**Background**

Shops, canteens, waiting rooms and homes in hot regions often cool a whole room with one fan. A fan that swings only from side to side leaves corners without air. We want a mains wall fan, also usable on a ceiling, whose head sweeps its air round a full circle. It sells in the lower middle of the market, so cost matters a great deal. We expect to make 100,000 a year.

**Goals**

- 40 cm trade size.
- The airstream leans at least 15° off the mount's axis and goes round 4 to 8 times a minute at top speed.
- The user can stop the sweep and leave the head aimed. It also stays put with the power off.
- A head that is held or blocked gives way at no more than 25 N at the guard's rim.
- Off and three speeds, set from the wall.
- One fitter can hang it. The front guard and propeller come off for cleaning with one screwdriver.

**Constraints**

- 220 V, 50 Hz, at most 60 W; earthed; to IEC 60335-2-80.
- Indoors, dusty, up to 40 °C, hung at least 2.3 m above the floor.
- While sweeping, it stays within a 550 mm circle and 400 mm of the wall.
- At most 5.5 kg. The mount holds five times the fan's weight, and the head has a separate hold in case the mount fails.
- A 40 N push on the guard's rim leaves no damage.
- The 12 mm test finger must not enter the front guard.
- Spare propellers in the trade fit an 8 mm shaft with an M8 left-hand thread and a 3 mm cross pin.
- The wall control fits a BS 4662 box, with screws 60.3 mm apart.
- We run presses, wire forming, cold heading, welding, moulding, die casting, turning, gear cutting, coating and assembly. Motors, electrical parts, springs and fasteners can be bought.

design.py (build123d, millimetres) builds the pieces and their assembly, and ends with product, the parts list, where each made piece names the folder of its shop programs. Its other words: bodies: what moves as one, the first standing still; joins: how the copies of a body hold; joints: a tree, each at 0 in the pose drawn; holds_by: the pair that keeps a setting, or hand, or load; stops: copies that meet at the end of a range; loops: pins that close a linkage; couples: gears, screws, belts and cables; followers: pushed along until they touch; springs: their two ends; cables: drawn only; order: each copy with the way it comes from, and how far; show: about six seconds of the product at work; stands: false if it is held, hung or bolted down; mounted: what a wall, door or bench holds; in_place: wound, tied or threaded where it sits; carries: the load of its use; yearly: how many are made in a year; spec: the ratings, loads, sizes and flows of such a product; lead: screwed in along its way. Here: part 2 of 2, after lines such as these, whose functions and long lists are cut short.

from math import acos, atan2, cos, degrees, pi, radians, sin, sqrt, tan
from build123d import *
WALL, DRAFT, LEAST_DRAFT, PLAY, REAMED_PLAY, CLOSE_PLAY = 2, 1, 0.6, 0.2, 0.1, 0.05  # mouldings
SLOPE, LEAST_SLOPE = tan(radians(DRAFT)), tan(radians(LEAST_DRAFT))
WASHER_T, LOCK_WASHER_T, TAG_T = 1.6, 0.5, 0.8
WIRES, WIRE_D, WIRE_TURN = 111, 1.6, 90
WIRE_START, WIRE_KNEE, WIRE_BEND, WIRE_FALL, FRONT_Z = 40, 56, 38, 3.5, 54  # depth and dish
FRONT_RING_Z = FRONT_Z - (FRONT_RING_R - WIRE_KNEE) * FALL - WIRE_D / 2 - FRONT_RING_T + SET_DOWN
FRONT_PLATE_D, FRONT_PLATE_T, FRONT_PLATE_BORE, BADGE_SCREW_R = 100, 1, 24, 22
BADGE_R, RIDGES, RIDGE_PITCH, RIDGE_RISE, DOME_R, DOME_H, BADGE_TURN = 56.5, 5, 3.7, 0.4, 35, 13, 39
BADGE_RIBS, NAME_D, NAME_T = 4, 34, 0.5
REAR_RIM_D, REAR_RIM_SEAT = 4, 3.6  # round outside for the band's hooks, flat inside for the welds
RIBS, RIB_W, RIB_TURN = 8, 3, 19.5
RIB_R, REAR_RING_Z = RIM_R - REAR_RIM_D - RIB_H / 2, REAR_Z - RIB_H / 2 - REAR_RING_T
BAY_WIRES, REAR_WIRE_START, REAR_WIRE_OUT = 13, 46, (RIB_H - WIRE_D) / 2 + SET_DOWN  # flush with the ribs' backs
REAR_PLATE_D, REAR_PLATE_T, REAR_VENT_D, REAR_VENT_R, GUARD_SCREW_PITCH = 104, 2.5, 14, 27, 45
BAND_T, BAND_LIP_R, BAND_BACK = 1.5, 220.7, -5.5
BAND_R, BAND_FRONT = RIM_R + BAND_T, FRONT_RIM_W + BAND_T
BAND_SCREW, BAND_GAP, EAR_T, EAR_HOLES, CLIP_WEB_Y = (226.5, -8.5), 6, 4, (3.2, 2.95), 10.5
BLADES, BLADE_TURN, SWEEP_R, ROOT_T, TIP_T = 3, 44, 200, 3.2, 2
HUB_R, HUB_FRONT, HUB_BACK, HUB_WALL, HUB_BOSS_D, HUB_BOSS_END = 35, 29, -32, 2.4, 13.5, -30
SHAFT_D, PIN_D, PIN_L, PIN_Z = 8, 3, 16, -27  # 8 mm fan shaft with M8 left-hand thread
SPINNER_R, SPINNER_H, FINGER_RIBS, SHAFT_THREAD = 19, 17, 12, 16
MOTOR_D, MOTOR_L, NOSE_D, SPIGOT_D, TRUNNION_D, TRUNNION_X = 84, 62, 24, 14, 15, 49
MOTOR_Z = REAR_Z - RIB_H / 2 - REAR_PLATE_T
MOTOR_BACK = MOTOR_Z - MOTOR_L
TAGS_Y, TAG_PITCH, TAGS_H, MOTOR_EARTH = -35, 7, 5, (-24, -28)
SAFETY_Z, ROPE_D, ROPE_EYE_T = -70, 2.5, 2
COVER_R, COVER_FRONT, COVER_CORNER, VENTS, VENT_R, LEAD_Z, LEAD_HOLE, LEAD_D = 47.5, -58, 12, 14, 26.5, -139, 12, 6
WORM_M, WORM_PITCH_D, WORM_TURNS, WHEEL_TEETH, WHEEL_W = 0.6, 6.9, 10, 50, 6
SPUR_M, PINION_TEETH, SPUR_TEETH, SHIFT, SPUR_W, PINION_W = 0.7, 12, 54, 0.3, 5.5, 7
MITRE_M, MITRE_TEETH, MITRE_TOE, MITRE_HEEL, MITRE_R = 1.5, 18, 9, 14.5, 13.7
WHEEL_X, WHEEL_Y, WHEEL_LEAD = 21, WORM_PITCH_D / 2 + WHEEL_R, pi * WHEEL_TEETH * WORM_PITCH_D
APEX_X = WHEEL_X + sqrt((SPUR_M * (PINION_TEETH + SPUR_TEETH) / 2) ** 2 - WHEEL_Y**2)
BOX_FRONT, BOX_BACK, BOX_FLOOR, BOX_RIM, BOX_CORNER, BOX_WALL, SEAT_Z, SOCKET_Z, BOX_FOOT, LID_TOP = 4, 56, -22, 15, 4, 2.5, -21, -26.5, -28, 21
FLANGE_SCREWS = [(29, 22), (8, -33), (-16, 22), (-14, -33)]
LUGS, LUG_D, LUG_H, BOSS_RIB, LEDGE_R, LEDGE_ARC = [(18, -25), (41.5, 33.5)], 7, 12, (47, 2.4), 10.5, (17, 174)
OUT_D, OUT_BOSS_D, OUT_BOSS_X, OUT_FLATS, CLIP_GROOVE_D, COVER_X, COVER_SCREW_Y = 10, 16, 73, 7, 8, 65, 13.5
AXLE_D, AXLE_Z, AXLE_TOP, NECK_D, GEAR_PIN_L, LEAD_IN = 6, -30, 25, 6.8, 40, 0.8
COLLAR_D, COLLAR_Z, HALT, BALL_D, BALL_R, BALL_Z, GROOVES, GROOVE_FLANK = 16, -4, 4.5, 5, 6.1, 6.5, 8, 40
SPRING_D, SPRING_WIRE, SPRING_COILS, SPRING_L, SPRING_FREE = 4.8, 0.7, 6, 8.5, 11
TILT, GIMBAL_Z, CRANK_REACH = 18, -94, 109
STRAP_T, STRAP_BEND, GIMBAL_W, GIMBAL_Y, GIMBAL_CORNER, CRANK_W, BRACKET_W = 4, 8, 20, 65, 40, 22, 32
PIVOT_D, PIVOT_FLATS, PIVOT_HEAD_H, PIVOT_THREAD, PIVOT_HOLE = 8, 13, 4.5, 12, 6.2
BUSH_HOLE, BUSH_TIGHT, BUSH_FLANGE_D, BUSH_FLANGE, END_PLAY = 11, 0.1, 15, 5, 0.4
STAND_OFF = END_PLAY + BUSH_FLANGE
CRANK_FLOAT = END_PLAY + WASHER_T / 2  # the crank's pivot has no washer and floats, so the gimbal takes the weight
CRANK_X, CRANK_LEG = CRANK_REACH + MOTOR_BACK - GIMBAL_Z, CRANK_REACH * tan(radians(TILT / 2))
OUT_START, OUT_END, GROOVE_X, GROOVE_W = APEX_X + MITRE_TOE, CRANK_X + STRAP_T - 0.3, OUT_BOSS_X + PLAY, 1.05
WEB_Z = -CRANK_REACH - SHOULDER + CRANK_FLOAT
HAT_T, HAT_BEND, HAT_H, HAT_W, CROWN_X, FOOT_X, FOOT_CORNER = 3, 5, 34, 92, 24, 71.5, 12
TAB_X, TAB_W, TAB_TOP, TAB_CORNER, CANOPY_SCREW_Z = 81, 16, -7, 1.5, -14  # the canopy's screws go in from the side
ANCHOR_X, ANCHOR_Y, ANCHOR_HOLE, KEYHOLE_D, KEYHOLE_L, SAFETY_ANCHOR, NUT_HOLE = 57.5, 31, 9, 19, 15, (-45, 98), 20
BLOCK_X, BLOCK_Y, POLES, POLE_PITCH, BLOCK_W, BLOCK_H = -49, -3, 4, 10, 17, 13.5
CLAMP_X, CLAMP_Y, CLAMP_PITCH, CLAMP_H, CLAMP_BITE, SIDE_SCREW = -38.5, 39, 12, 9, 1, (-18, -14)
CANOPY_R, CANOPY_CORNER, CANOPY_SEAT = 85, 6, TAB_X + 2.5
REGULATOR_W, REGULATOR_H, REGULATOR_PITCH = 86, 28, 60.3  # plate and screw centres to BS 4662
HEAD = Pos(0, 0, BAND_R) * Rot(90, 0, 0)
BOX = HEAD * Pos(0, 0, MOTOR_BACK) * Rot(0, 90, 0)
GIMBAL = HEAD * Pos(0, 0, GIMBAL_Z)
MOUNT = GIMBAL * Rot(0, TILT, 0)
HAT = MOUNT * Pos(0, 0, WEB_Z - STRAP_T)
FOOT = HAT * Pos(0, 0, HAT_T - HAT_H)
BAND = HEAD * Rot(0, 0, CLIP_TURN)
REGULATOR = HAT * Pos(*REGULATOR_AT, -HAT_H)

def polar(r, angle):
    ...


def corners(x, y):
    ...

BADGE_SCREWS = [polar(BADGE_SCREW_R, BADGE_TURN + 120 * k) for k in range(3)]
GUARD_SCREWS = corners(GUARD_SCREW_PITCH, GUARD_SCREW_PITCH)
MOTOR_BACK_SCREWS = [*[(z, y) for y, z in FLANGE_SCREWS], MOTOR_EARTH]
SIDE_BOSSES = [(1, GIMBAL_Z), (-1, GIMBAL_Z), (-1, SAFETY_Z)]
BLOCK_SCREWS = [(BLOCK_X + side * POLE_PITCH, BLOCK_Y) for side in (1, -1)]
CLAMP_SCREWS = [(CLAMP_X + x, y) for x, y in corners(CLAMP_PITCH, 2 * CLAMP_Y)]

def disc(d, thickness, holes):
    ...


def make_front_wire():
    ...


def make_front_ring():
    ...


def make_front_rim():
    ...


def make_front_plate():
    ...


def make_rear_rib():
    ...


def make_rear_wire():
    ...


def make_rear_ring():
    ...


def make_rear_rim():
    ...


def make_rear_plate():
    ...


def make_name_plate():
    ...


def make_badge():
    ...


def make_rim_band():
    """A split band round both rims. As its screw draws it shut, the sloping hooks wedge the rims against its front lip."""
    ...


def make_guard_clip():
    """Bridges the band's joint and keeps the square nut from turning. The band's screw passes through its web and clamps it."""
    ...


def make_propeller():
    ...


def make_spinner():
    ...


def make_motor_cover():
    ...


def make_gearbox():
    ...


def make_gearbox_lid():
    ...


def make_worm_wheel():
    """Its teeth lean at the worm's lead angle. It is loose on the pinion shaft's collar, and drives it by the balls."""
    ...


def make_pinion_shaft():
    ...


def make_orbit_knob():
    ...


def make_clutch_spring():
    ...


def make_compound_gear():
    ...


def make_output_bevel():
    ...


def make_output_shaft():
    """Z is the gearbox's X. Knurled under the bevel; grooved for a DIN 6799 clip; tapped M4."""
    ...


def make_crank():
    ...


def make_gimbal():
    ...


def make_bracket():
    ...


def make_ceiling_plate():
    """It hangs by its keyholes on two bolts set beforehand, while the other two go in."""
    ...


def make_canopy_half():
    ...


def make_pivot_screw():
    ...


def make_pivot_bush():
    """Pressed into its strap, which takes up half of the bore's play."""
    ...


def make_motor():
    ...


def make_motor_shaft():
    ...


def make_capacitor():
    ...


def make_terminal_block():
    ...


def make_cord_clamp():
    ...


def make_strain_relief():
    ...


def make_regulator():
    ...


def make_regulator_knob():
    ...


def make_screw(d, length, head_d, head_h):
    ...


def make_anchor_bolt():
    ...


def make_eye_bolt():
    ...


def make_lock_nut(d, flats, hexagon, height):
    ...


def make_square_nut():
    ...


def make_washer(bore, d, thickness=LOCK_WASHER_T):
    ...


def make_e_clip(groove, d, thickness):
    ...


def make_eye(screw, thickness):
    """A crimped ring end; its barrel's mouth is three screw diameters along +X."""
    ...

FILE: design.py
# Teeth in mesh: a wheel tooth in the worm's groove, and from there a gap opposite each driving tooth.
MESH_LINE = degrees(atan2(-WHEEL_Y, APEX_X - WHEEL_X))
SPUR_TURN = MESH_LINE + 180 + (180 + (MESH_LINE + 90) * PINION_TEETH) / SPUR_TEETH
WHEEL = BOX * Pos(WHEEL_X, WHEEL_Y) * Rot(0, 0, -90)
APEX = BOX * Pos(APEX_X, 0)
OUTPUT = BOX * Rot(0, 90, 0)

RELIEF = HEAD * Pos((COVER_FRONT - LEAD_Z) * SLOPE - COVER_R - 0.15, 0, LEAD_Z) * Rot(0, -90, 0)
PIVOTS = [GIMBAL * Pos(side * TRUNNION_X, 0) * Rot(0, side * 90, 0) for side in (1, -1)]
PIVOTS += [GIMBAL * Pos(0, side * (GIMBAL_Y + STRAP_T)) * Rot(-side * 90, 0, 0) for side in (1, -1)] + [MOUNT * Pos(0, 0, WEB_Z)]
FLIP, ACROSS, ON_WASHER = Rot(180, 0, 0), Rot(0, 90, 0), Pos(0, 0, LOCK_WASHER_T)
EARTHS = [HEAD * Pos(*MOTOR_EARTH, MOTOR_BACK) * FLIP, HAT * Pos(-CROWN_X, *SIDE_SCREW) * Rot(0, -90, 0) * Rot(0, 0, -90)]
CAPACITOR = HAT * Pos(CROWN_X, *SIDE_SCREW) * ACROSS
ROPE_EYE = HEAD * Pos(-TRUNNION_X, 0, SAFETY_Z) * Rot(0, -90, 0) * Rot(0, 0, 90)
ROPE_ANCHOR = HAT * Pos(*SAFETY_ANCHOR, -HAT_H)
ANCHOR_SEATS = [FOOT * Pos(x, y) for x, y in corners(2 * ANCHOR_X, 2 * ANCHOR_Y)]
CANOPY_SEATS = [HAT * Rot(0, 0, a) * Pos(CANOPY_SEAT, 0, CANOPY_SCREW_Z) * ACROSS for a in (0, 180)]
GEARBOX_SEATS = [OUTPUT * Pos(-z, y, BOX_FRONT - 0.1 - (abs(z - BOX_RIM) - 2) * LEAST_SLOPE) for y, z in FLANGE_SCREWS]
GUARD_SEATS = [HEAD * Pos(x, y, MOTOR_Z + REAR_PLATE_T) for x, y in GUARD_SCREWS]
CLAMP_SEATS, ROPE_SEAT = [FOOT * Pos(x, y, CLAMP_H) for x, y in CLAMP_SCREWS], ROPE_EYE * Pos(0, 0, ROPE_EYE_T)
CRANK_SEAT, KNOB_SEAT = OUTPUT * Pos(0, 0, CRANK_X + STRAP_T + WASHER_T), WHEEL * Pos(0, 0, AXLE_TOP + WALL)
BAND_SEAT = BAND * Pos(BAND_SCREW[0], CLIP_WEB_Y + BAND_T, BAND_SCREW[1]) * Rot(-90, 0, 0)

if __name__ == "__main__":
    wire, rear_wire, rib = make_front_wire(), make_rear_wire(), make_rear_rib()
    canopy, tag, clamp = make_canopy_half(), make_eye(4, TAG_T), make_cord_clamp()
    pivot, bush, nut, anchor = make_pivot_screw(), make_pivot_bush(), make_lock_nut(6, 10, 5.2, 7), make_anchor_bolt()
    m3x8, m3x12, m3x16, m3x30 = (make_screw(3, length, 5.6, 2.4) for length in (8, 12, 16, 30))
    m4x10, ball, wide6, nylon8 = make_screw(4, 10, 8, 3.1), Sphere(BALL_D / 2), make_washer(6.4, 18, WASHER_T), make_washer(8.4, 16, WASHER_T)
    tapping, long_tapping, wall_screw = make_screw(2.9, 9.5, 5.5, 2.4), make_screw(2.9, 13, 5.5, 2.4), make_screw(3.5, 40, 7, 2.6)
    wave3, wave4, wave6, serrated = make_washer(3.2, 7), make_washer(4.3, 9), make_washer(6.4, 12), make_washer(4.3, 8)
    plate_z, badge_z = FRONT_Z - WIRE_D / 2 - FRONT_PLATE_T, FRONT_Z + WIRE_D / 2
    assembly = Compound(children=[
        HAT * make_ceiling_plate(),  # Ceiling plate-1
        MOUNT * make_bracket(),  # Bracket-1
        *[seat * wide6 for seat in ANCHOR_SEATS],  # Keyhole washer
        *[seat * Pos(0, 0, WASHER_T) * wave6 for seat in ANCHOR_SEATS],  # Anchor washer
        *[seat * Pos(0, 0, WASHER_T) * ON_WASHER * anchor for seat in ANCHOR_SEATS],  # Anchor bolt
        *[HAT * Rot(0, 0, a) * canopy for a in (0, 180)],  # Canopy half
        *[seat * wave3 for seat in CANOPY_SEATS],  # Canopy washer
        *[seat * ON_WASHER * m3x8 for seat in CANOPY_SEATS],  # Canopy screw
        FOOT * Pos(BLOCK_X, BLOCK_Y) * make_terminal_block(),  # Terminal block-1
        *[FOOT * Pos(x, y, BLOCK_H) * m3x16 for x, y in BLOCK_SCREWS],  # Block screw
        *[FOOT * Pos(CLAMP_X, side * CLAMP_Y) * clamp for side in (1, -1)],  # Cord clamp
        *[seat * wave3 for seat in CLAMP_SEATS],  # Clamp washer
        *[seat * ON_WASHER * m3x12 for seat in CLAMP_SEATS],  # Clamp screw
        CAPACITOR * make_capacitor(),  # Capacitor-1
        CAPACITOR * Pos(0, 0, WALL) * wave3,  # Capacitor washer-1
        CAPACITOR * Pos(0, 0, WALL) * ON_WASHER * m3x8,  # Capacitor screw-1
        *[place * tag for place in EARTHS],  # Earth tag
        *[place * Pos(0, 0, TAG_T) * serrated for place in EARTHS],  # Earth washer
        *[place * Pos(0, 0, TAG_T) * ON_WASHER * m4x10 for place in EARTHS],  # Earth screw
        EARTHS[1] * Pos(0, 0, -HAT_T) * FLIP * make_lock_nut(4, 7, 3.2, 5),  # Earth nut-1
        ROPE_EYE * make_eye(6, ROPE_EYE_T),  # Safety rope eye-1
        ROPE_SEAT * wave6,  # Safety washer-1
        ROPE_SEAT * ON_WASHER * make_screw(6, 12, 12, 4.6),  # Safety screw-1
        ROPE_ANCHOR * make_eye_bolt(),  # Eye bolt-1
        REGULATOR * make_regulator(),  # Regulator-1
        REGULATOR * Pos(0, 0, REGULATOR_H) * make_regulator_knob(),  # Regulator knob-1
        *[REGULATOR * Pos(side * REGULATOR_PITCH / 2, 0, REGULATOR_H) * wall_screw for side in (1, -1)],  # Regulator screw
        GIMBAL * make_gimbal(),  # Gimbal-1
        *[place * pivot for place in PIVOTS],  # Pivot screw
        *[place * Pos(0, 0, END_PLAY) * bush for place in PIVOTS[:4]],  # Pivot bush
        PIVOTS[4] * Pos(0, 0, CRANK_FLOAT) * bush,  # Pivot bush-5
        *[place * Pos(0, 0, STAND_OFF + STRAP_T) * nylon8 for place in PIVOTS[:4]],  # Pivot washer
        *[place * Pos(0, 0, -STRAP_T) * FLIP * nut for place in PIVOTS[2:]],  # Lock nut
        HEAD * make_motor(),  # Motor-1
        HEAD * make_motor_shaft(),  # Motor shaft-1
        HEAD * make_motor_cover(),  # Motor cover-1
        *[OUTPUT * Pos(0, side * COVER_SCREW_Y, COVER_X + WALL) * tapping for side in (1, -1)],  # Cover screw
        RELIEF * make_strain_relief(),  # Strain relief-1
        BOX * make_gearbox(),  # Gearbox-1
        *[seat * wave4 for seat in GEARBOX_SEATS],  # Gearbox washer
        *[seat * ON_WASHER * m4x10 for seat in GEARBOX_SEATS],  # Gearbox screw
        BOX * make_gearbox_lid(),  # Gearbox lid-1
        *[BOX * Pos(x, y, BOX_RIM + WALL) * long_tapping for x, y in LUGS],  # Lid screw
        WHEEL * make_worm_wheel(),  # Worm wheel-1
        WHEEL * make_pinion_shaft(),  # Pinion shaft-1
        WHEEL * Pos(-SPRING_L / 2, 0, BALL_Z) * ACROSS * make_clutch_spring(),  # Clutch spring-1
        *[WHEEL * Pos(side * BALL_R, 0, BALL_Z) * ball for side in (1, -1)],  # Clutch ball
        WHEEL * make_orbit_knob(),  # Orbit knob-1
        KNOB_SEAT * wave3,  # Knob washer-1
        KNOB_SEAT * ON_WASHER * m3x8,  # Knob screw-1

        APEX * Rot(0, 0, SPUR_TURN) * make_compound_gear(),  # Compound gear-1
        APEX * Pos(0, 0, SOCKET_Z) * disc(AXLE_D, GEAR_PIN_L, {}),  # Gear pin-1
        APEX * Rot(0, -90, 0) * Rot(0, 0, 180 / MITRE_TEETH - SPUR_TURN) * make_output_bevel(),  # Output bevel-1
        OUTPUT * make_output_shaft(),  # Output shaft-1
        OUTPUT * Pos(0, 0, GROOVE_X) * make_e_clip(CLIP_GROOVE_D, 16, 1),  # Output clip-1

        GIMBAL * Pos(0, 0, -CRANK_REACH) * make_crank(),  # Crank-1
        CRANK_SEAT * FLIP * make_washer(4.3, 12, WASHER_T),  # Crank washer-1
        CRANK_SEAT * serrated,  # Crank lock washer-1
        CRANK_SEAT * ON_WASHER * m4x10,  # Crank screw-1
        HEAD * Pos(0, 0, MOTOR_Z) * make_rear_plate(),  # Rear plate-1
        *[HEAD * Rot(0, 0, RIB_TURN + 360 * k / RIBS) * rib for k in range(RIBS)],  # Rear rib
        *[HEAD * Rot(0, 0, RIB_TURN + 360 / RIBS * (bay + k / (BAY_WIRES + 1))) * rear_wire for bay in range(RIBS) for k in range(1, BAY_WIRES + 1)],  # Rear wire
        HEAD * Pos(0, 0, REAR_RING_Z) * make_rear_ring(),  # Rear ring-1
        HEAD * Pos(0, 0, -REAR_RIM_D / 2) * make_rear_rim(),  # Rear rim-1
        *[seat * serrated for seat in GUARD_SEATS],  # Guard washer
        *[seat * ON_WASHER * m4x10 for seat in GUARD_SEATS],  # Guard screw
        HEAD * Rot(0, 0, BLADE_TURN) * Pos(-PIN_L / 2, 0, PIN_Z) * ACROSS * disc(PIN_D, PIN_L, {}),  # Cross pin-1
        HEAD * Rot(0, 0, BLADE_TURN) * make_propeller(),  # Propeller-1
        HEAD * Pos(0, 0, HUB_FRONT) * make_spinner(),  # Spinner-1
        HEAD * Pos(0, 0, plate_z) * make_front_plate(),  # Front plate-1
        *[HEAD * Rot(0, 0, WIRE_TURN + 360 * k / WIRES) * wire for k in range(WIRES)],  # Front wire
        HEAD * Pos(0, 0, FRONT_RING_Z) * Rot(0, 0, WIRE_TURN) * make_front_ring(),  # Front ring-1
        HEAD * make_front_rim(),  # Front rim-1
        HEAD * Pos(0, 0, badge_z) * make_badge(),  # Badge-1
        *[HEAD * Pos(x, y, plate_z) * FLIP * tapping for x, y in BADGE_SCREWS],  # Badge screw
        HEAD * Pos(0, 0, badge_z + DOME_H - NAME_T) * make_name_plate(),  # Name plate-1
        BAND * make_rim_band(),  # Rim band-1
        BAND * make_guard_clip(),  # Guard clip-1
        BAND_SEAT * m3x30,  # Band screw-1
        BAND_SEAT * Pos(0, 0, -BAND_T - 2 * EAR_T - BAND_GAP) * FLIP * make_square_nut(),  # Band nut-1
    ])


def at(frame, x=0, y=0, z=0):
    return list((frame * Pos(x, y, z)).position)


def way(frame, x=0, y=0, z=0):
    return list(Vector(at(frame, x, y, z)) - frame.position)


def via(body, frame, point, **heading):
    return [body, at(frame, *point), way(frame, **heading)]


def cable(d, finish, *through):
    return {"d": d, "finish": finish, "through": through}


def copies(name, count):
    return [f"{name}-{k + 1}" for k in range(count)]


def put(names, source, travel):
    return {"put": [names] if isinstance(names, str) else names, "from": source, "travel": travel}


def screwed(what, source, travel, numbers=(1,)):
    return [put([f"{what} {part}-{k}" for k in numbers], source, travel) for part in ("washer", "screw")]


FRONT, BACK, RIGHT, LEFT, ABOVE, BELOW = [0, -1, 0], [0, 1, 0], [1, 0, 0], [-1, 0, 0], [0, 0, 1], [0, 0, -1]
OUTWARD = way(MOUNT, z=1)
GUARD_PAINT, MOUNT_PAINT, BEIGE, WHITE = "#9db2c4 paint", "#e4e0d4 paint", "#c5bda9 plastic", "white plastic"
S235, S355, POM = "mild steel S235", "structural steel S355", "acetal (POM)"
MADE = {
    "Front wire": (S235, GUARD_PAINT), "Front ring": (S235, GUARD_PAINT), "Front rim": (S235, GUARD_PAINT), "Front plate": ("steel DC01", GUARD_PAINT),
    "Rear wire": (S235, GUARD_PAINT), "Rear rib": (S355, GUARD_PAINT), "Rear ring": (S235, GUARD_PAINT), "Rear rim": (S235, GUARD_PAINT), "Rear plate": (S355, GUARD_PAINT),
    "Badge": ("ABS", "gold"),
    "Propeller": ("SAN", "#b39a42 plastic"),  # the amber is slightly translucent
    "Name plate": ("PVC", "#a89881 plastic"), "Rim band": ("PP", BEIGE), "Guard clip": (POM, BEIGE),
    "Spinner": ("ABS", BEIGE), "Orbit knob": ("ABS", BEIGE), "Motor cover": ("ABS V0", BEIGE), "Canopy half": ("ABS V0", "#3c4048 plastic"),
    "Gearbox": ("PA6-GF30 V0", "black plastic"), "Gearbox lid": ("PA6-GF30 V0", "black plastic"),
    "Worm wheel": (POM, WHITE), "Compound gear": ("zinc", "zinc"), "Output bevel": ("PA6-GF30", WHITE),
    "Pinion shaft": ("cold-heading steel C10C", "steel"), "Output shaft": ("free-cutting steel 11SMnPb30", "steel"), "Clutch spring": ("spring steel", "steel"),
    "Crank": (S235, "zinc steel"), "Gimbal": (S355, MOUNT_PAINT), "Bracket": (S355, MOUNT_PAINT), "Ceiling plate": (S355, MOUNT_PAINT),
    "Pivot screw": ("cold-heading steel C10C", "zinc steel"), "Pivot bush": (POM, WHITE),
}
STANDARD = {
    "ISO7045 M3x8": ["Canopy screw", "Capacitor screw", "Knob screw"], "ISO7045 M3x12": ["Clamp screw"], "ISO7045 M3x16": ["Block screw"],
    "ISO7045 M3x30": ["Band screw"], "ISO7045 M4x10": ["Guard screw", "Gearbox screw", "Earth screw", "Crank screw"], "ISO7045 M6x12": ["Safety screw"],
    "ISO4017 M6x30": ["Anchor bolt"], "TAPPING 2.9x9.5": ["Badge screw", "Cover screw"], "TAPPING 2.9x13": ["Lid screw"],
    "DIN137 M3": ["Canopy washer", "Clamp washer", "Capacitor washer", "Knob washer"], "DIN137 M4": ["Gearbox washer"],
    "DIN137 M6": ["Anchor washer", "Safety washer"], "NYLON M8": ["Pivot washer"],
    "ISO10511 M4": ["Earth nut"], "ISO7040 M6": ["Lock nut"],
    "ISO2338 3x16": ["Cross pin"], "ISO2338 6x40": ["Gear pin"], "BALL 5": ["Clutch ball"], "DIN6799 8": ["Output clip"],
}
SERRATED = {"bought": "serrated lock washer DIN 6798 A 4.3", "material": "steel", "finish": "zinc steel", "grams": 0.15}
MOTOR = "fan motor 220 V 50 Hz 50 W 1250 rpm with thermal fuse, worm tail and M8 left-hand thread"
SWITCH = "rotary wall switch 250 V 1 A with fan speed regulator, off and 3 speeds"
pieces = {name: {"folder": name.lower().replace(" ", "_"), "material": material, "finish": finish} for name, (material, finish) in MADE.items()}
pieces |= {name: {"bought": size} for size, names in STANDARD.items() for name in names}
pieces |= {name: dict(SERRATED) for name in ("Guard washer", "Earth washer", "Crank lock washer")}
pieces |= {
    "Motor": {"bought": MOTOR, "material": "steel", "finish": "zinc steel", "grams": 1450},
    "Motor shaft": {"bought": MOTOR, "material": "steel", "finish": "steel", "grams": 70,
                    "threads": [{"male": True, "d": SHAFT_D, "pitch": 1.25, "left": True, "from": [0, 0, HUB_FRONT - 3], "to": [0, 0, HUB_FRONT + SHAFT_THREAD]}]},
    "Capacitor": {"bought": "run capacitor CBB61 1.5 uF 450 V", "material": "PBT", "finish": "black plastic", "grams": 15},
    "Terminal block": {"bought": "terminal block 4-way 1.5 mm2 250 V 10 A", "material": "PA6 V0", "finish": WHITE, "grams": 10},
    "Cord clamp": {"bought": "saddle cord clamp for 6 mm cord, two screws", "material": "PA6", "finish": WHITE, "grams": 1},
    "Band nut": {"bought": "square nut DIN 562 M3", "material": "steel", "finish": "zinc steel", "grams": 0.35,
                 "threads": [{"male": False, "d": 3, "pitch": 0.5, "from": [0, 0, 0], "to": [0, 0, 1.8]}]},
    "Crank washer": {"bought": "thick washer DIN 7349 4.3", "material": "steel", "finish": "zinc steel", "grams": 1.2},
    "Keyhole washer": {"bought": "large washer ISO 7093 6.4", "material": "steel", "finish": "zinc steel", "grams": 2.8},
    "Regulator screw": {"bought": "wall box screw M3.5 x 40", "material": "steel", "finish": "zinc steel", "grams": 3,
                        "threads": [{"male": True, "d": 3.5, "pitch": 0.6, "from": [0, 0, 0], "to": [0, 0, -40]}]},
    "Strain relief": {"bought": "snap-in strain relief grommet, 6 mm cord in a 12 mm hole", "material": "PA6", "finish": WHITE, "grams": 1},
    "Earth tag": {"bought": "crimp ring terminal M4", "material": "brass", "finish": "brass", "grams": 0.7},
    "Safety rope eye": {"bought": "swaged eye M6 for 2.5 mm wire rope", "material": "steel", "finish": "zinc steel", "grams": 3.5},
    "Eye bolt": {"bought": "eye bolt DIN 580 M6", "material": "steel", "finish": "zinc steel", "grams": 50,
                 "threads": [{"male": True, "d": 6, "pitch": 1, "from": [0, 0, 0], "to": [0, 0, -13]}]},
    "Regulator": {"bought": SWITCH, "material": "PC V0", "finish": WHITE, "grams": 120},
    "Regulator knob": {"bought": SWITCH, "material": "PC V0", "finish": BEIGE, "grams": 8},
}
pieces["Rim band"]["flexible"] = True
pieces["Canopy screw"]["finish"] = "blackened steel"
pieces["Spinner"]["threads"] = [{"male": False, "d": SHAFT_D, "pitch": 1.25, "left": True, "from": [0, 0, 0], "to": [0, 0, SPINNER_H]}]
pieces["Pivot screw"]["threads"] = [{"male": True, "d": 6, "pitch": 1, "from": [0, 0, -1], "to": [0, 0, -PIVOT_THREAD]}]
pieces["Motor"]["threads"] = [{"male": False, "d": d, "pitch": pitch, "from": start, "to": end} for d, pitch, start, end in (
    *[(4, 0.7, (*xy, MOTOR_Z), (*xy, MOTOR_Z - 10)) for xy in GUARD_SCREWS],
    *[(4, 0.7, (*xy, MOTOR_BACK), (*xy, MOTOR_BACK + 10)) for xy in MOTOR_BACK_SCREWS],
    *[(6, 1, (side * TRUNNION_X, 0, z), (side * (TRUNNION_X - PIVOT_THREAD - 3), 0, z)) for side, z in SIDE_BOSSES])]
wires, ribs, rear_wires = copies("Front wire", WIRES), copies("Rear rib", RIBS), copies("Rear wire", RIBS * BAY_WIRES)
front_hoops, rear_hoops = ["Front plate-1", "Front ring-1", "Front rim-1"], ["Rear plate-1", "Rear ring-1", "Rear rim-1"]
ORBIT = 360 * WHEEL_TEETH * SPUR_TEETH // PINION_TEETH

# Earth has a screw of its own on the plate and on the motor's frame; serrated washers bond the rear guard to that frame
# Wiring: the house's fused circuit, wall regulator, cable in the wall, terminal block, slack four-core lead, motor with its thermal fuse
# The capacitor lies under the canopy, between live and the auxiliary winding's core
EARTH, NEUTRAL, LIVE, AUXILIARY = "green plastic", "blue plastic", "brown plastic", "black plastic"
inlets, outlets = ([[via("mount", FOOT, (BLOCK_X + (1.5 - k) * POLE_PITCH, BLOCK_Y + y, 5), y=-1) for y in ys] for k in range(POLES)]
                   for ys in ((BLOCK_W / 2 + 4, BLOCK_W / 2 - 3), (3 - BLOCK_W / 2, -4 - BLOCK_W / 2)))
tags = [via("head", HEAD, ((k - 1) * TAG_PITCH, TAGS_Y, MOTOR_BACK - TAGS_H), z=1) for k in range(3)]
motor_earth, plate_earth = (via(body, place, (12, 0, 2), x=-1) for body, place in zip(("head", "mount"), EARTHS))
supply = [via("mount", REGULATOR, (0, 20, 0), z=-1), via("mount", FOOT, (CLAMP_X, -80, -20), y=1), via("mount", FOOT, (CLAMP_X, CLAMP_Y + 12, -20), y=1),
          *[via("mount", FOOT, (CLAMP_X, CLAMP_Y + y, LEAD_D / 2), y=-1) for y in (12, -7)]]
lead = [via("mount", FOOT, (CLAMP_X, y, LEAD_D / 2), y=-1) for y in (7 - CLAMP_Y, -68)]
lead += [via("mount", HAT, (-65, -92, -15), x=-2, z=1), via("mount", HAT, (-125, -45, 40), y=2, z=1),
         via("head", RELIEF, (0, 0, 8), z=-1), via("head", RELIEF, (0, 0, -8), z=-1)]
mains = [via("mount", REGULATOR, (0, 0, z), z=1) for z in (-30, 0)]
cables = [cable(LEAD_D, WHITE, *run) for run in (mains, supply, lead)]
cables += [cable(2, colour, *supply, *inlet) for colour, inlet in zip((EARTH, NEUTRAL, LIVE), inlets)]
cables += [cable(2, colour, *outlet, *lead, via("head", HEAD, (-29, -27, LEAD_Z + 4), x=0.5, y=-1), end)
           for colour, outlet, end in zip((EARTH, NEUTRAL, LIVE, AUXILIARY), outlets, (motor_earth, *tags))]
cables += [cable(1.5, "red plastic", via("mount", CAPACITOR, (x, 41, 6), y=1), via("mount", FOOT, (CROWN_X + 6, HAT_W / 2, 17 - x), y=1),
                 via("mount", FOOT, (0, 66, 17 - x), x=-1), via("mount", FOOT, (-CROWN_X - 6, HAT_W / 2 + 4, 17 - x), x=-1, y=-1), *inlet)
           for x, inlet in zip((-3, 3), inlets[2:])]
cables += [cable(2, EARTH, *outlets[0], via("mount", FOOT, (-CROWN_X - 9, -CLAMP_Y + 8, 15), y=-1), plate_earth),
           cable(ROPE_D, "steel", via("head", ROPE_EYE, (18, 0, 3), x=1), via("mount", MOUNT, (-90, 100, -30), z=-1),  # safety rope
                 via("mount", ROPE_ANCHOR, (0, -ROPE_D / 2, 55), z=-1), via("mount", ROPE_ANCHOR, (0, 0, 26), y=1),
                 via("mount", ROPE_ANCHOR, (0, ROPE_D / 2, 55), z=1))]  # a ferrule closes its loop through the eye bolt

product = {
    "name": "Orbit fan, 40 cm",
    "yearly": 100000,
    "pieces": pieces,
    "bodies": {
        "mount": ["Ceiling plate-1", "Bracket-1"],
        "knob": ["Regulator knob-1"],
        "gimbal": ["Gimbal-1", "Pivot bush-1", "Pivot bush-2", "Pivot washer-1", "Pivot washer-2", "Pivot screw-3", "Pivot screw-4", "Lock nut-1", "Lock nut-2"],
        "head": ["Motor-1", "Pivot screw-1", "Pivot screw-2", "Motor cover-1", "Strain relief-1", "Gearbox-1", "Gearbox lid-1",
                 "Earth tag-1", "Earth washer-1", "Earth screw-1", "Safety rope eye-1", "Safety washer-1", "Safety screw-1", "Gear pin-1",
                 *copies("Gearbox washer", 4), *copies("Guard washer", 4),
                 "Badge-1", "Name plate-1", "Rim band-1", "Guard clip-1", "Band screw-1", "Band nut-1", *wires, *ribs, *rear_wires, *front_hoops, *rear_hoops,
                 *copies("Cover screw", 2), *copies("Gearbox screw", 4), *copies("Lid screw", 2), *copies("Guard screw", 4), *copies("Badge screw", 3)],
        "rotor": ["Motor shaft-1", "Cross pin-1", "Propeller-1", "Spinner-1"],
        "clutch": ["Worm wheel-1"],
        "rod": ["Pinion shaft-1", "Clutch spring-1", "Orbit knob-1", "Knob washer-1", "Knob screw-1"],
        "ball 1": ["Clutch ball-1"], "ball 2": ["Clutch ball-2"],
        "compound": ["Compound gear-1"],
        "crank": ["Output bevel-1", "Output shaft-1", "Output clip-1", "Crank-1", "Crank washer-1", "Crank lock washer-1", "Crank screw-1", "Pivot bush-5"],
    },
    "joins": [
        *[[a, b, "weld"] for a in wires for b in front_hoops],  # resistance welds at the crossings
        *[[a, b, "weld"] for a in ribs + rear_wires for b in rear_hoops],
        ["Bracket-1", "Ceiling plate-1", "weld"],  # spot welds
        ["Name plate-1", "Badge-1", "glue"], ["Output bevel-1", "Output shaft-1", "overmould"],
        ["Cross pin-1", "Motor shaft-1", "press"],
        *[[bush, strap, "press"] for bush, strap in zip(copies("Pivot bush", 5), ("Gimbal-1", "Gimbal-1", "Bracket-1", "Bracket-1", "Crank-1"))],
        ["Pivot screw-1", "Motor-1", "glue"], ["Pivot screw-2", "Motor-1", "glue"],  # thread locker
        ["Rim band-1", "Front rim-1", "clamp"], ["Rim band-1", "Rear rim-1", "clamp"],
        ["Strain relief-1", "Motor cover-1", "snap"],
    ],
    "joints": [
        {"name": "speed", "type": "hinge", "on": "mount", "moves": "knob", "at": at(REGULATOR, z=REGULATOR_H), "axis": way(MOUNT, z=-1), "range": [0, 270]},
        # Swing and nod have no stops and never move alone: the crank leads both.
        {"name": "swing", "type": "hinge", "on": "mount", "moves": "gimbal", "at": at(GIMBAL), "axis": ABOVE, "range": [0, 2 * TILT]},
        {"name": "nod", "type": "hinge", "on": "gimbal", "moves": "head", "at": at(GIMBAL), "axis": RIGHT, "range": [-TILT, TILT]},
        {"name": "fan", "type": "hinge", "on": "head", "moves": "rotor", "at": at(GIMBAL), "axis": BACK},
        {"name": "clutch", "type": "hinge", "on": "head", "moves": "clutch", "at": at(WHEEL), "axis": RIGHT},
        {"name": "halt", "type": "slide", "on": "clutch", "moves": "rod", "at": at(WHEEL), "axis": RIGHT, "range": [0, HALT],
         "holds_by": ["Clutch ball-1", "Gearbox lid-1"]},
        *[{"name": f"ball {k}", "type": "slide", "on": "rod", "moves": f"ball {k}", "at": at(WHEEL, side * BALL_R, 0, BALL_Z), "axis": way(WHEEL, side),
           "range": [(COLLAR_D - BALL_D) / 2 - BALL_R, 0]} for k, side in ((1, 1), (2, -1))],
        {"name": "compound", "type": "hinge", "on": "head", "moves": "compound", "at": at(APEX), "axis": RIGHT},
        {"name": "orbit", "type": "hinge", "on": "head", "moves": "crank", "at": at(BOX, COVER_X), "axis": BACK},
    ],
    "stops": [{"joint": "halt", "at": 0, "between": ["Pinion shaft-1", "Gearbox-1"]}, {"joint": "halt", "at": HALT, "between": ["Pinion shaft-1", "Gearbox lid-1"]}],
    "followers": [{"joint": f"ball {k}", "between": [f"Clutch ball-{k}", "Worm wheel-1", "Gearbox lid-1"], "toward": 1} for k in (1, 2)],
    "springs": [{"copy": "Clutch spring-1", "from": ["ball 2", at(WHEEL, -SPRING_L / 2, 0, BALL_Z)], "to": ["ball 1", at(WHEEL, SPRING_L / 2, 0, BALL_Z)]}],
    "loops": [{"between": ["crank", "mount"], "at": at(MOUNT, z=-CRANK_REACH - STRAP_T), "axis": way(MOUNT, z=1)}],
    "couples": [
        {"follows": "clutch", "drive": "fan", "ratio": -1 / WHEEL_TEETH, "between": ["Worm wheel-1", "Motor shaft-1"]},
        {"follows": "compound", "drive": "clutch", "ratio": -PINION_TEETH / SPUR_TEETH, "between": ["Compound gear-1", "Pinion shaft-1"]},
        {"follows": "orbit", "drive": "compound", "ratio": 1, "between": ["Output bevel-1", "Compound gear-1"]},
    ],
    "cables": cables,
    "order": [
        {"group": "front guard", "steps": [
            {"put": front_hoops}, put(wires, FRONT, 60), put("Badge-1", FRONT, 20), put(copies("Badge screw", 3), BACK, 70),
            put("Name plate-1", FRONT, 10)]},
        {"group": "rear guard", "steps": [{"put": rear_hoops}, put(ribs, FRONT, 60), put(rear_wires, FRONT, 60)]},
        {"group": "output", "steps": [{"put": ["Output shaft-1"]}, put("Output bevel-1", FRONT, 15)]},  # moulded on, not pushed on
        {"group": "clutch", "steps": [  # with grease on the balls and in the wheel
            {"put": ["Pinion shaft-1"]}, put("Clutch spring-1", ABOVE, 20), put("Clutch ball-1", BELOW, 10), put("Clutch ball-2", ABOVE, 10),
            put("Worm wheel-1", LEFT, 45)]},

        {"group": "gearbox", "steps": [
            {"put": ["Gearbox-1"]}, {"put": ["@output"], "path": [way(BOX, -36), way(BOX, z=60)]}, put("Output clip-1", RIGHT, 20),
            {"put": ["Compound gear-1"], "path": [way(BOX, -10.6), way(BOX, z=65)]}, put("Gear pin-1", RIGHT, 70)]},
        {"group": "crank", "steps": [{"put": ["Crank-1"]}, put("Pivot bush-5", way(MOUNT, z=-1), 15), put("Pivot screw-5", OUTWARD, 30)]},
        {"group": "drive", "steps": [
            {"put": ["Motor-1", "Motor shaft-1"]}, put("Cross pin-1", way(HEAD, *polar(1, BLADE_TURN)), 20),
            put("@gearbox", BACK, 35), *screwed("Gearbox", BACK, 90, (2, 4)), put("@clutch", RIGHT, 80) | {"lead": WHEEL_LEAD, "at": at(WHEEL)},
            put("Gearbox lid-1", RIGHT, 60),  # over 10 g of lithium grease
            *screwed("Gearbox", BACK, 90, (1, 3)), put(copies("Lid screw", 2), RIGHT, 50),
            put("Earth tag-1", BACK, 90), *screwed("Earth", BACK, 90), put("Motor cover-1", BACK, 160), put(copies("Cover screw", 2), BACK, 35),
            put("Orbit knob-1", RIGHT, 40), *screwed("Knob", RIGHT, 45),
            put("Strain relief-1", LEFT, 20), put("@crank", BACK, 20), put("Crank washer-1", BACK, 20), put("Crank lock washer-1", BACK, 20),
            put("Crank screw-1", BACK, 25)]},
        {"group": "gimballed drive", "steps": [
            {"put": ["Gimbal-1"]}, put("Pivot bush-1", LEFT, 15), put("Pivot bush-2", RIGHT, 15), put("@drive", BACK, 160),
            *screwed("Pivot", RIGHT, 30), *screwed("Pivot", LEFT, 30, (2,)), put("Safety rope eye-1", LEFT, 20), *screwed("Safety", LEFT, 30)]},
        {"put": ["Ceiling plate-1"]}, put("Bracket-1", OUTWARD, 20), put("Pivot bush-3", BELOW, 15), put("Pivot bush-4", ABOVE, 15),
        put("Earth tag-2", way(MOUNT, -1), 60), *screwed("Earth", way(MOUNT, -1), 60, (2,)), {"put": ["Earth nut-1"], "path": [way(HAT, 10), way(HAT, z=-30)]},
        put("Terminal block-1", OUTWARD, 45), put(copies("Block screw", 2), OUTWARD, 45), put("Capacitor-1", OUTWARD, 45), *screwed("Capacitor", way(MOUNT, 1), 60),

        put("@gimballed drive", OUTWARD, 150), *screwed("Pivot", ABOVE, 30, (3,)), *screwed("Pivot", BELOW, 30, (4,)),
        {"put": ["Lock nut-1"], "path": [[0, 0, -9], [0, -60, 0]]}, {"put": ["Lock nut-2"], "path": [[0, 0, 9], [0, -60, 0]]},
        put("Lock nut-3", way(MOUNT, z=-1), 40), put("Cord clamp-2", OUTWARD, 45), *screwed("Clamp", OUTWARD, 45, (2, 4)),
        # On site. The two bolts in the keyholes are set first and the plate is hung on them; here all four go in together
        put("Eye bolt-1", OUTWARD, 35), put(copies("Keyhole washer", 4), OUTWARD, 35), put(copies("Anchor washer", 4), OUTWARD, 35),
        {"put": copies("Anchor bolt", 4), "path": [way(MOUNT, z=45), way(MOUNT, y=-150)]},
        put("Cord clamp-1", OUTWARD, 45), *screwed("Clamp", OUTWARD, 45, (1, 3)),
        put("Canopy half-1", way(MOUNT, 1), 90), *screwed("Canopy", way(MOUNT, 1), 30),
        put("Canopy half-2", way(MOUNT, -1), 90), *screwed("Canopy", way(MOUNT, -1), 30, (2,)),
        put(["Regulator-1", "Regulator knob-1"], OUTWARD, 50), put(copies("Regulator screw", 2), OUTWARD, 60),
        put("@rear guard", FRONT, 110), *screwed("Guard", FRONT, 20, (1, 2, 3, 4)), put("Propeller-1", FRONT, 90), put("Spinner-1", FRONT, 25),
        put("@front guard", FRONT, 80), {"put": ["Rim band-1"], "in_place": "opened"}, put("Guard clip-1", way(BAND, 1), 20),
        put("Band nut-1", way(BAND, y=-1), 25), put("Band screw-1", way(BAND, y=1), 45),
    ],
    "show": [{"move": {"speed": 270}, "seconds": 0.4}, {"move": {"fan": 360}, "seconds": 0.7, "steady": True},
             {"move": {"fan": ORBIT}, "seconds": 5.8, "steady": True}],
    "stands": False,
    "carries": [{"on": ["Motor-1"], "newtons": 265, "way": down} for down in (BELOW, OUTWARD)],  # five times its weight, on wall or ceiling
    "spec": {"volts": 220, "watts": 50, "size": [2 * BAND_R, None, 2 * BAND_R], "grams": 5300,
             "loads": [{"joint": "orbit", "newton_metres": 1.5}]},  # the most that the clutch passes, with its grease dried out
    # Bolts and screws go into anchors and plugs that belong to the wall
    "mounted": ["Ceiling plate-1", *copies("Anchor bolt", 4), "Eye bolt-1", "Regulator-1", *copies("Regulator screw", 2)],
}
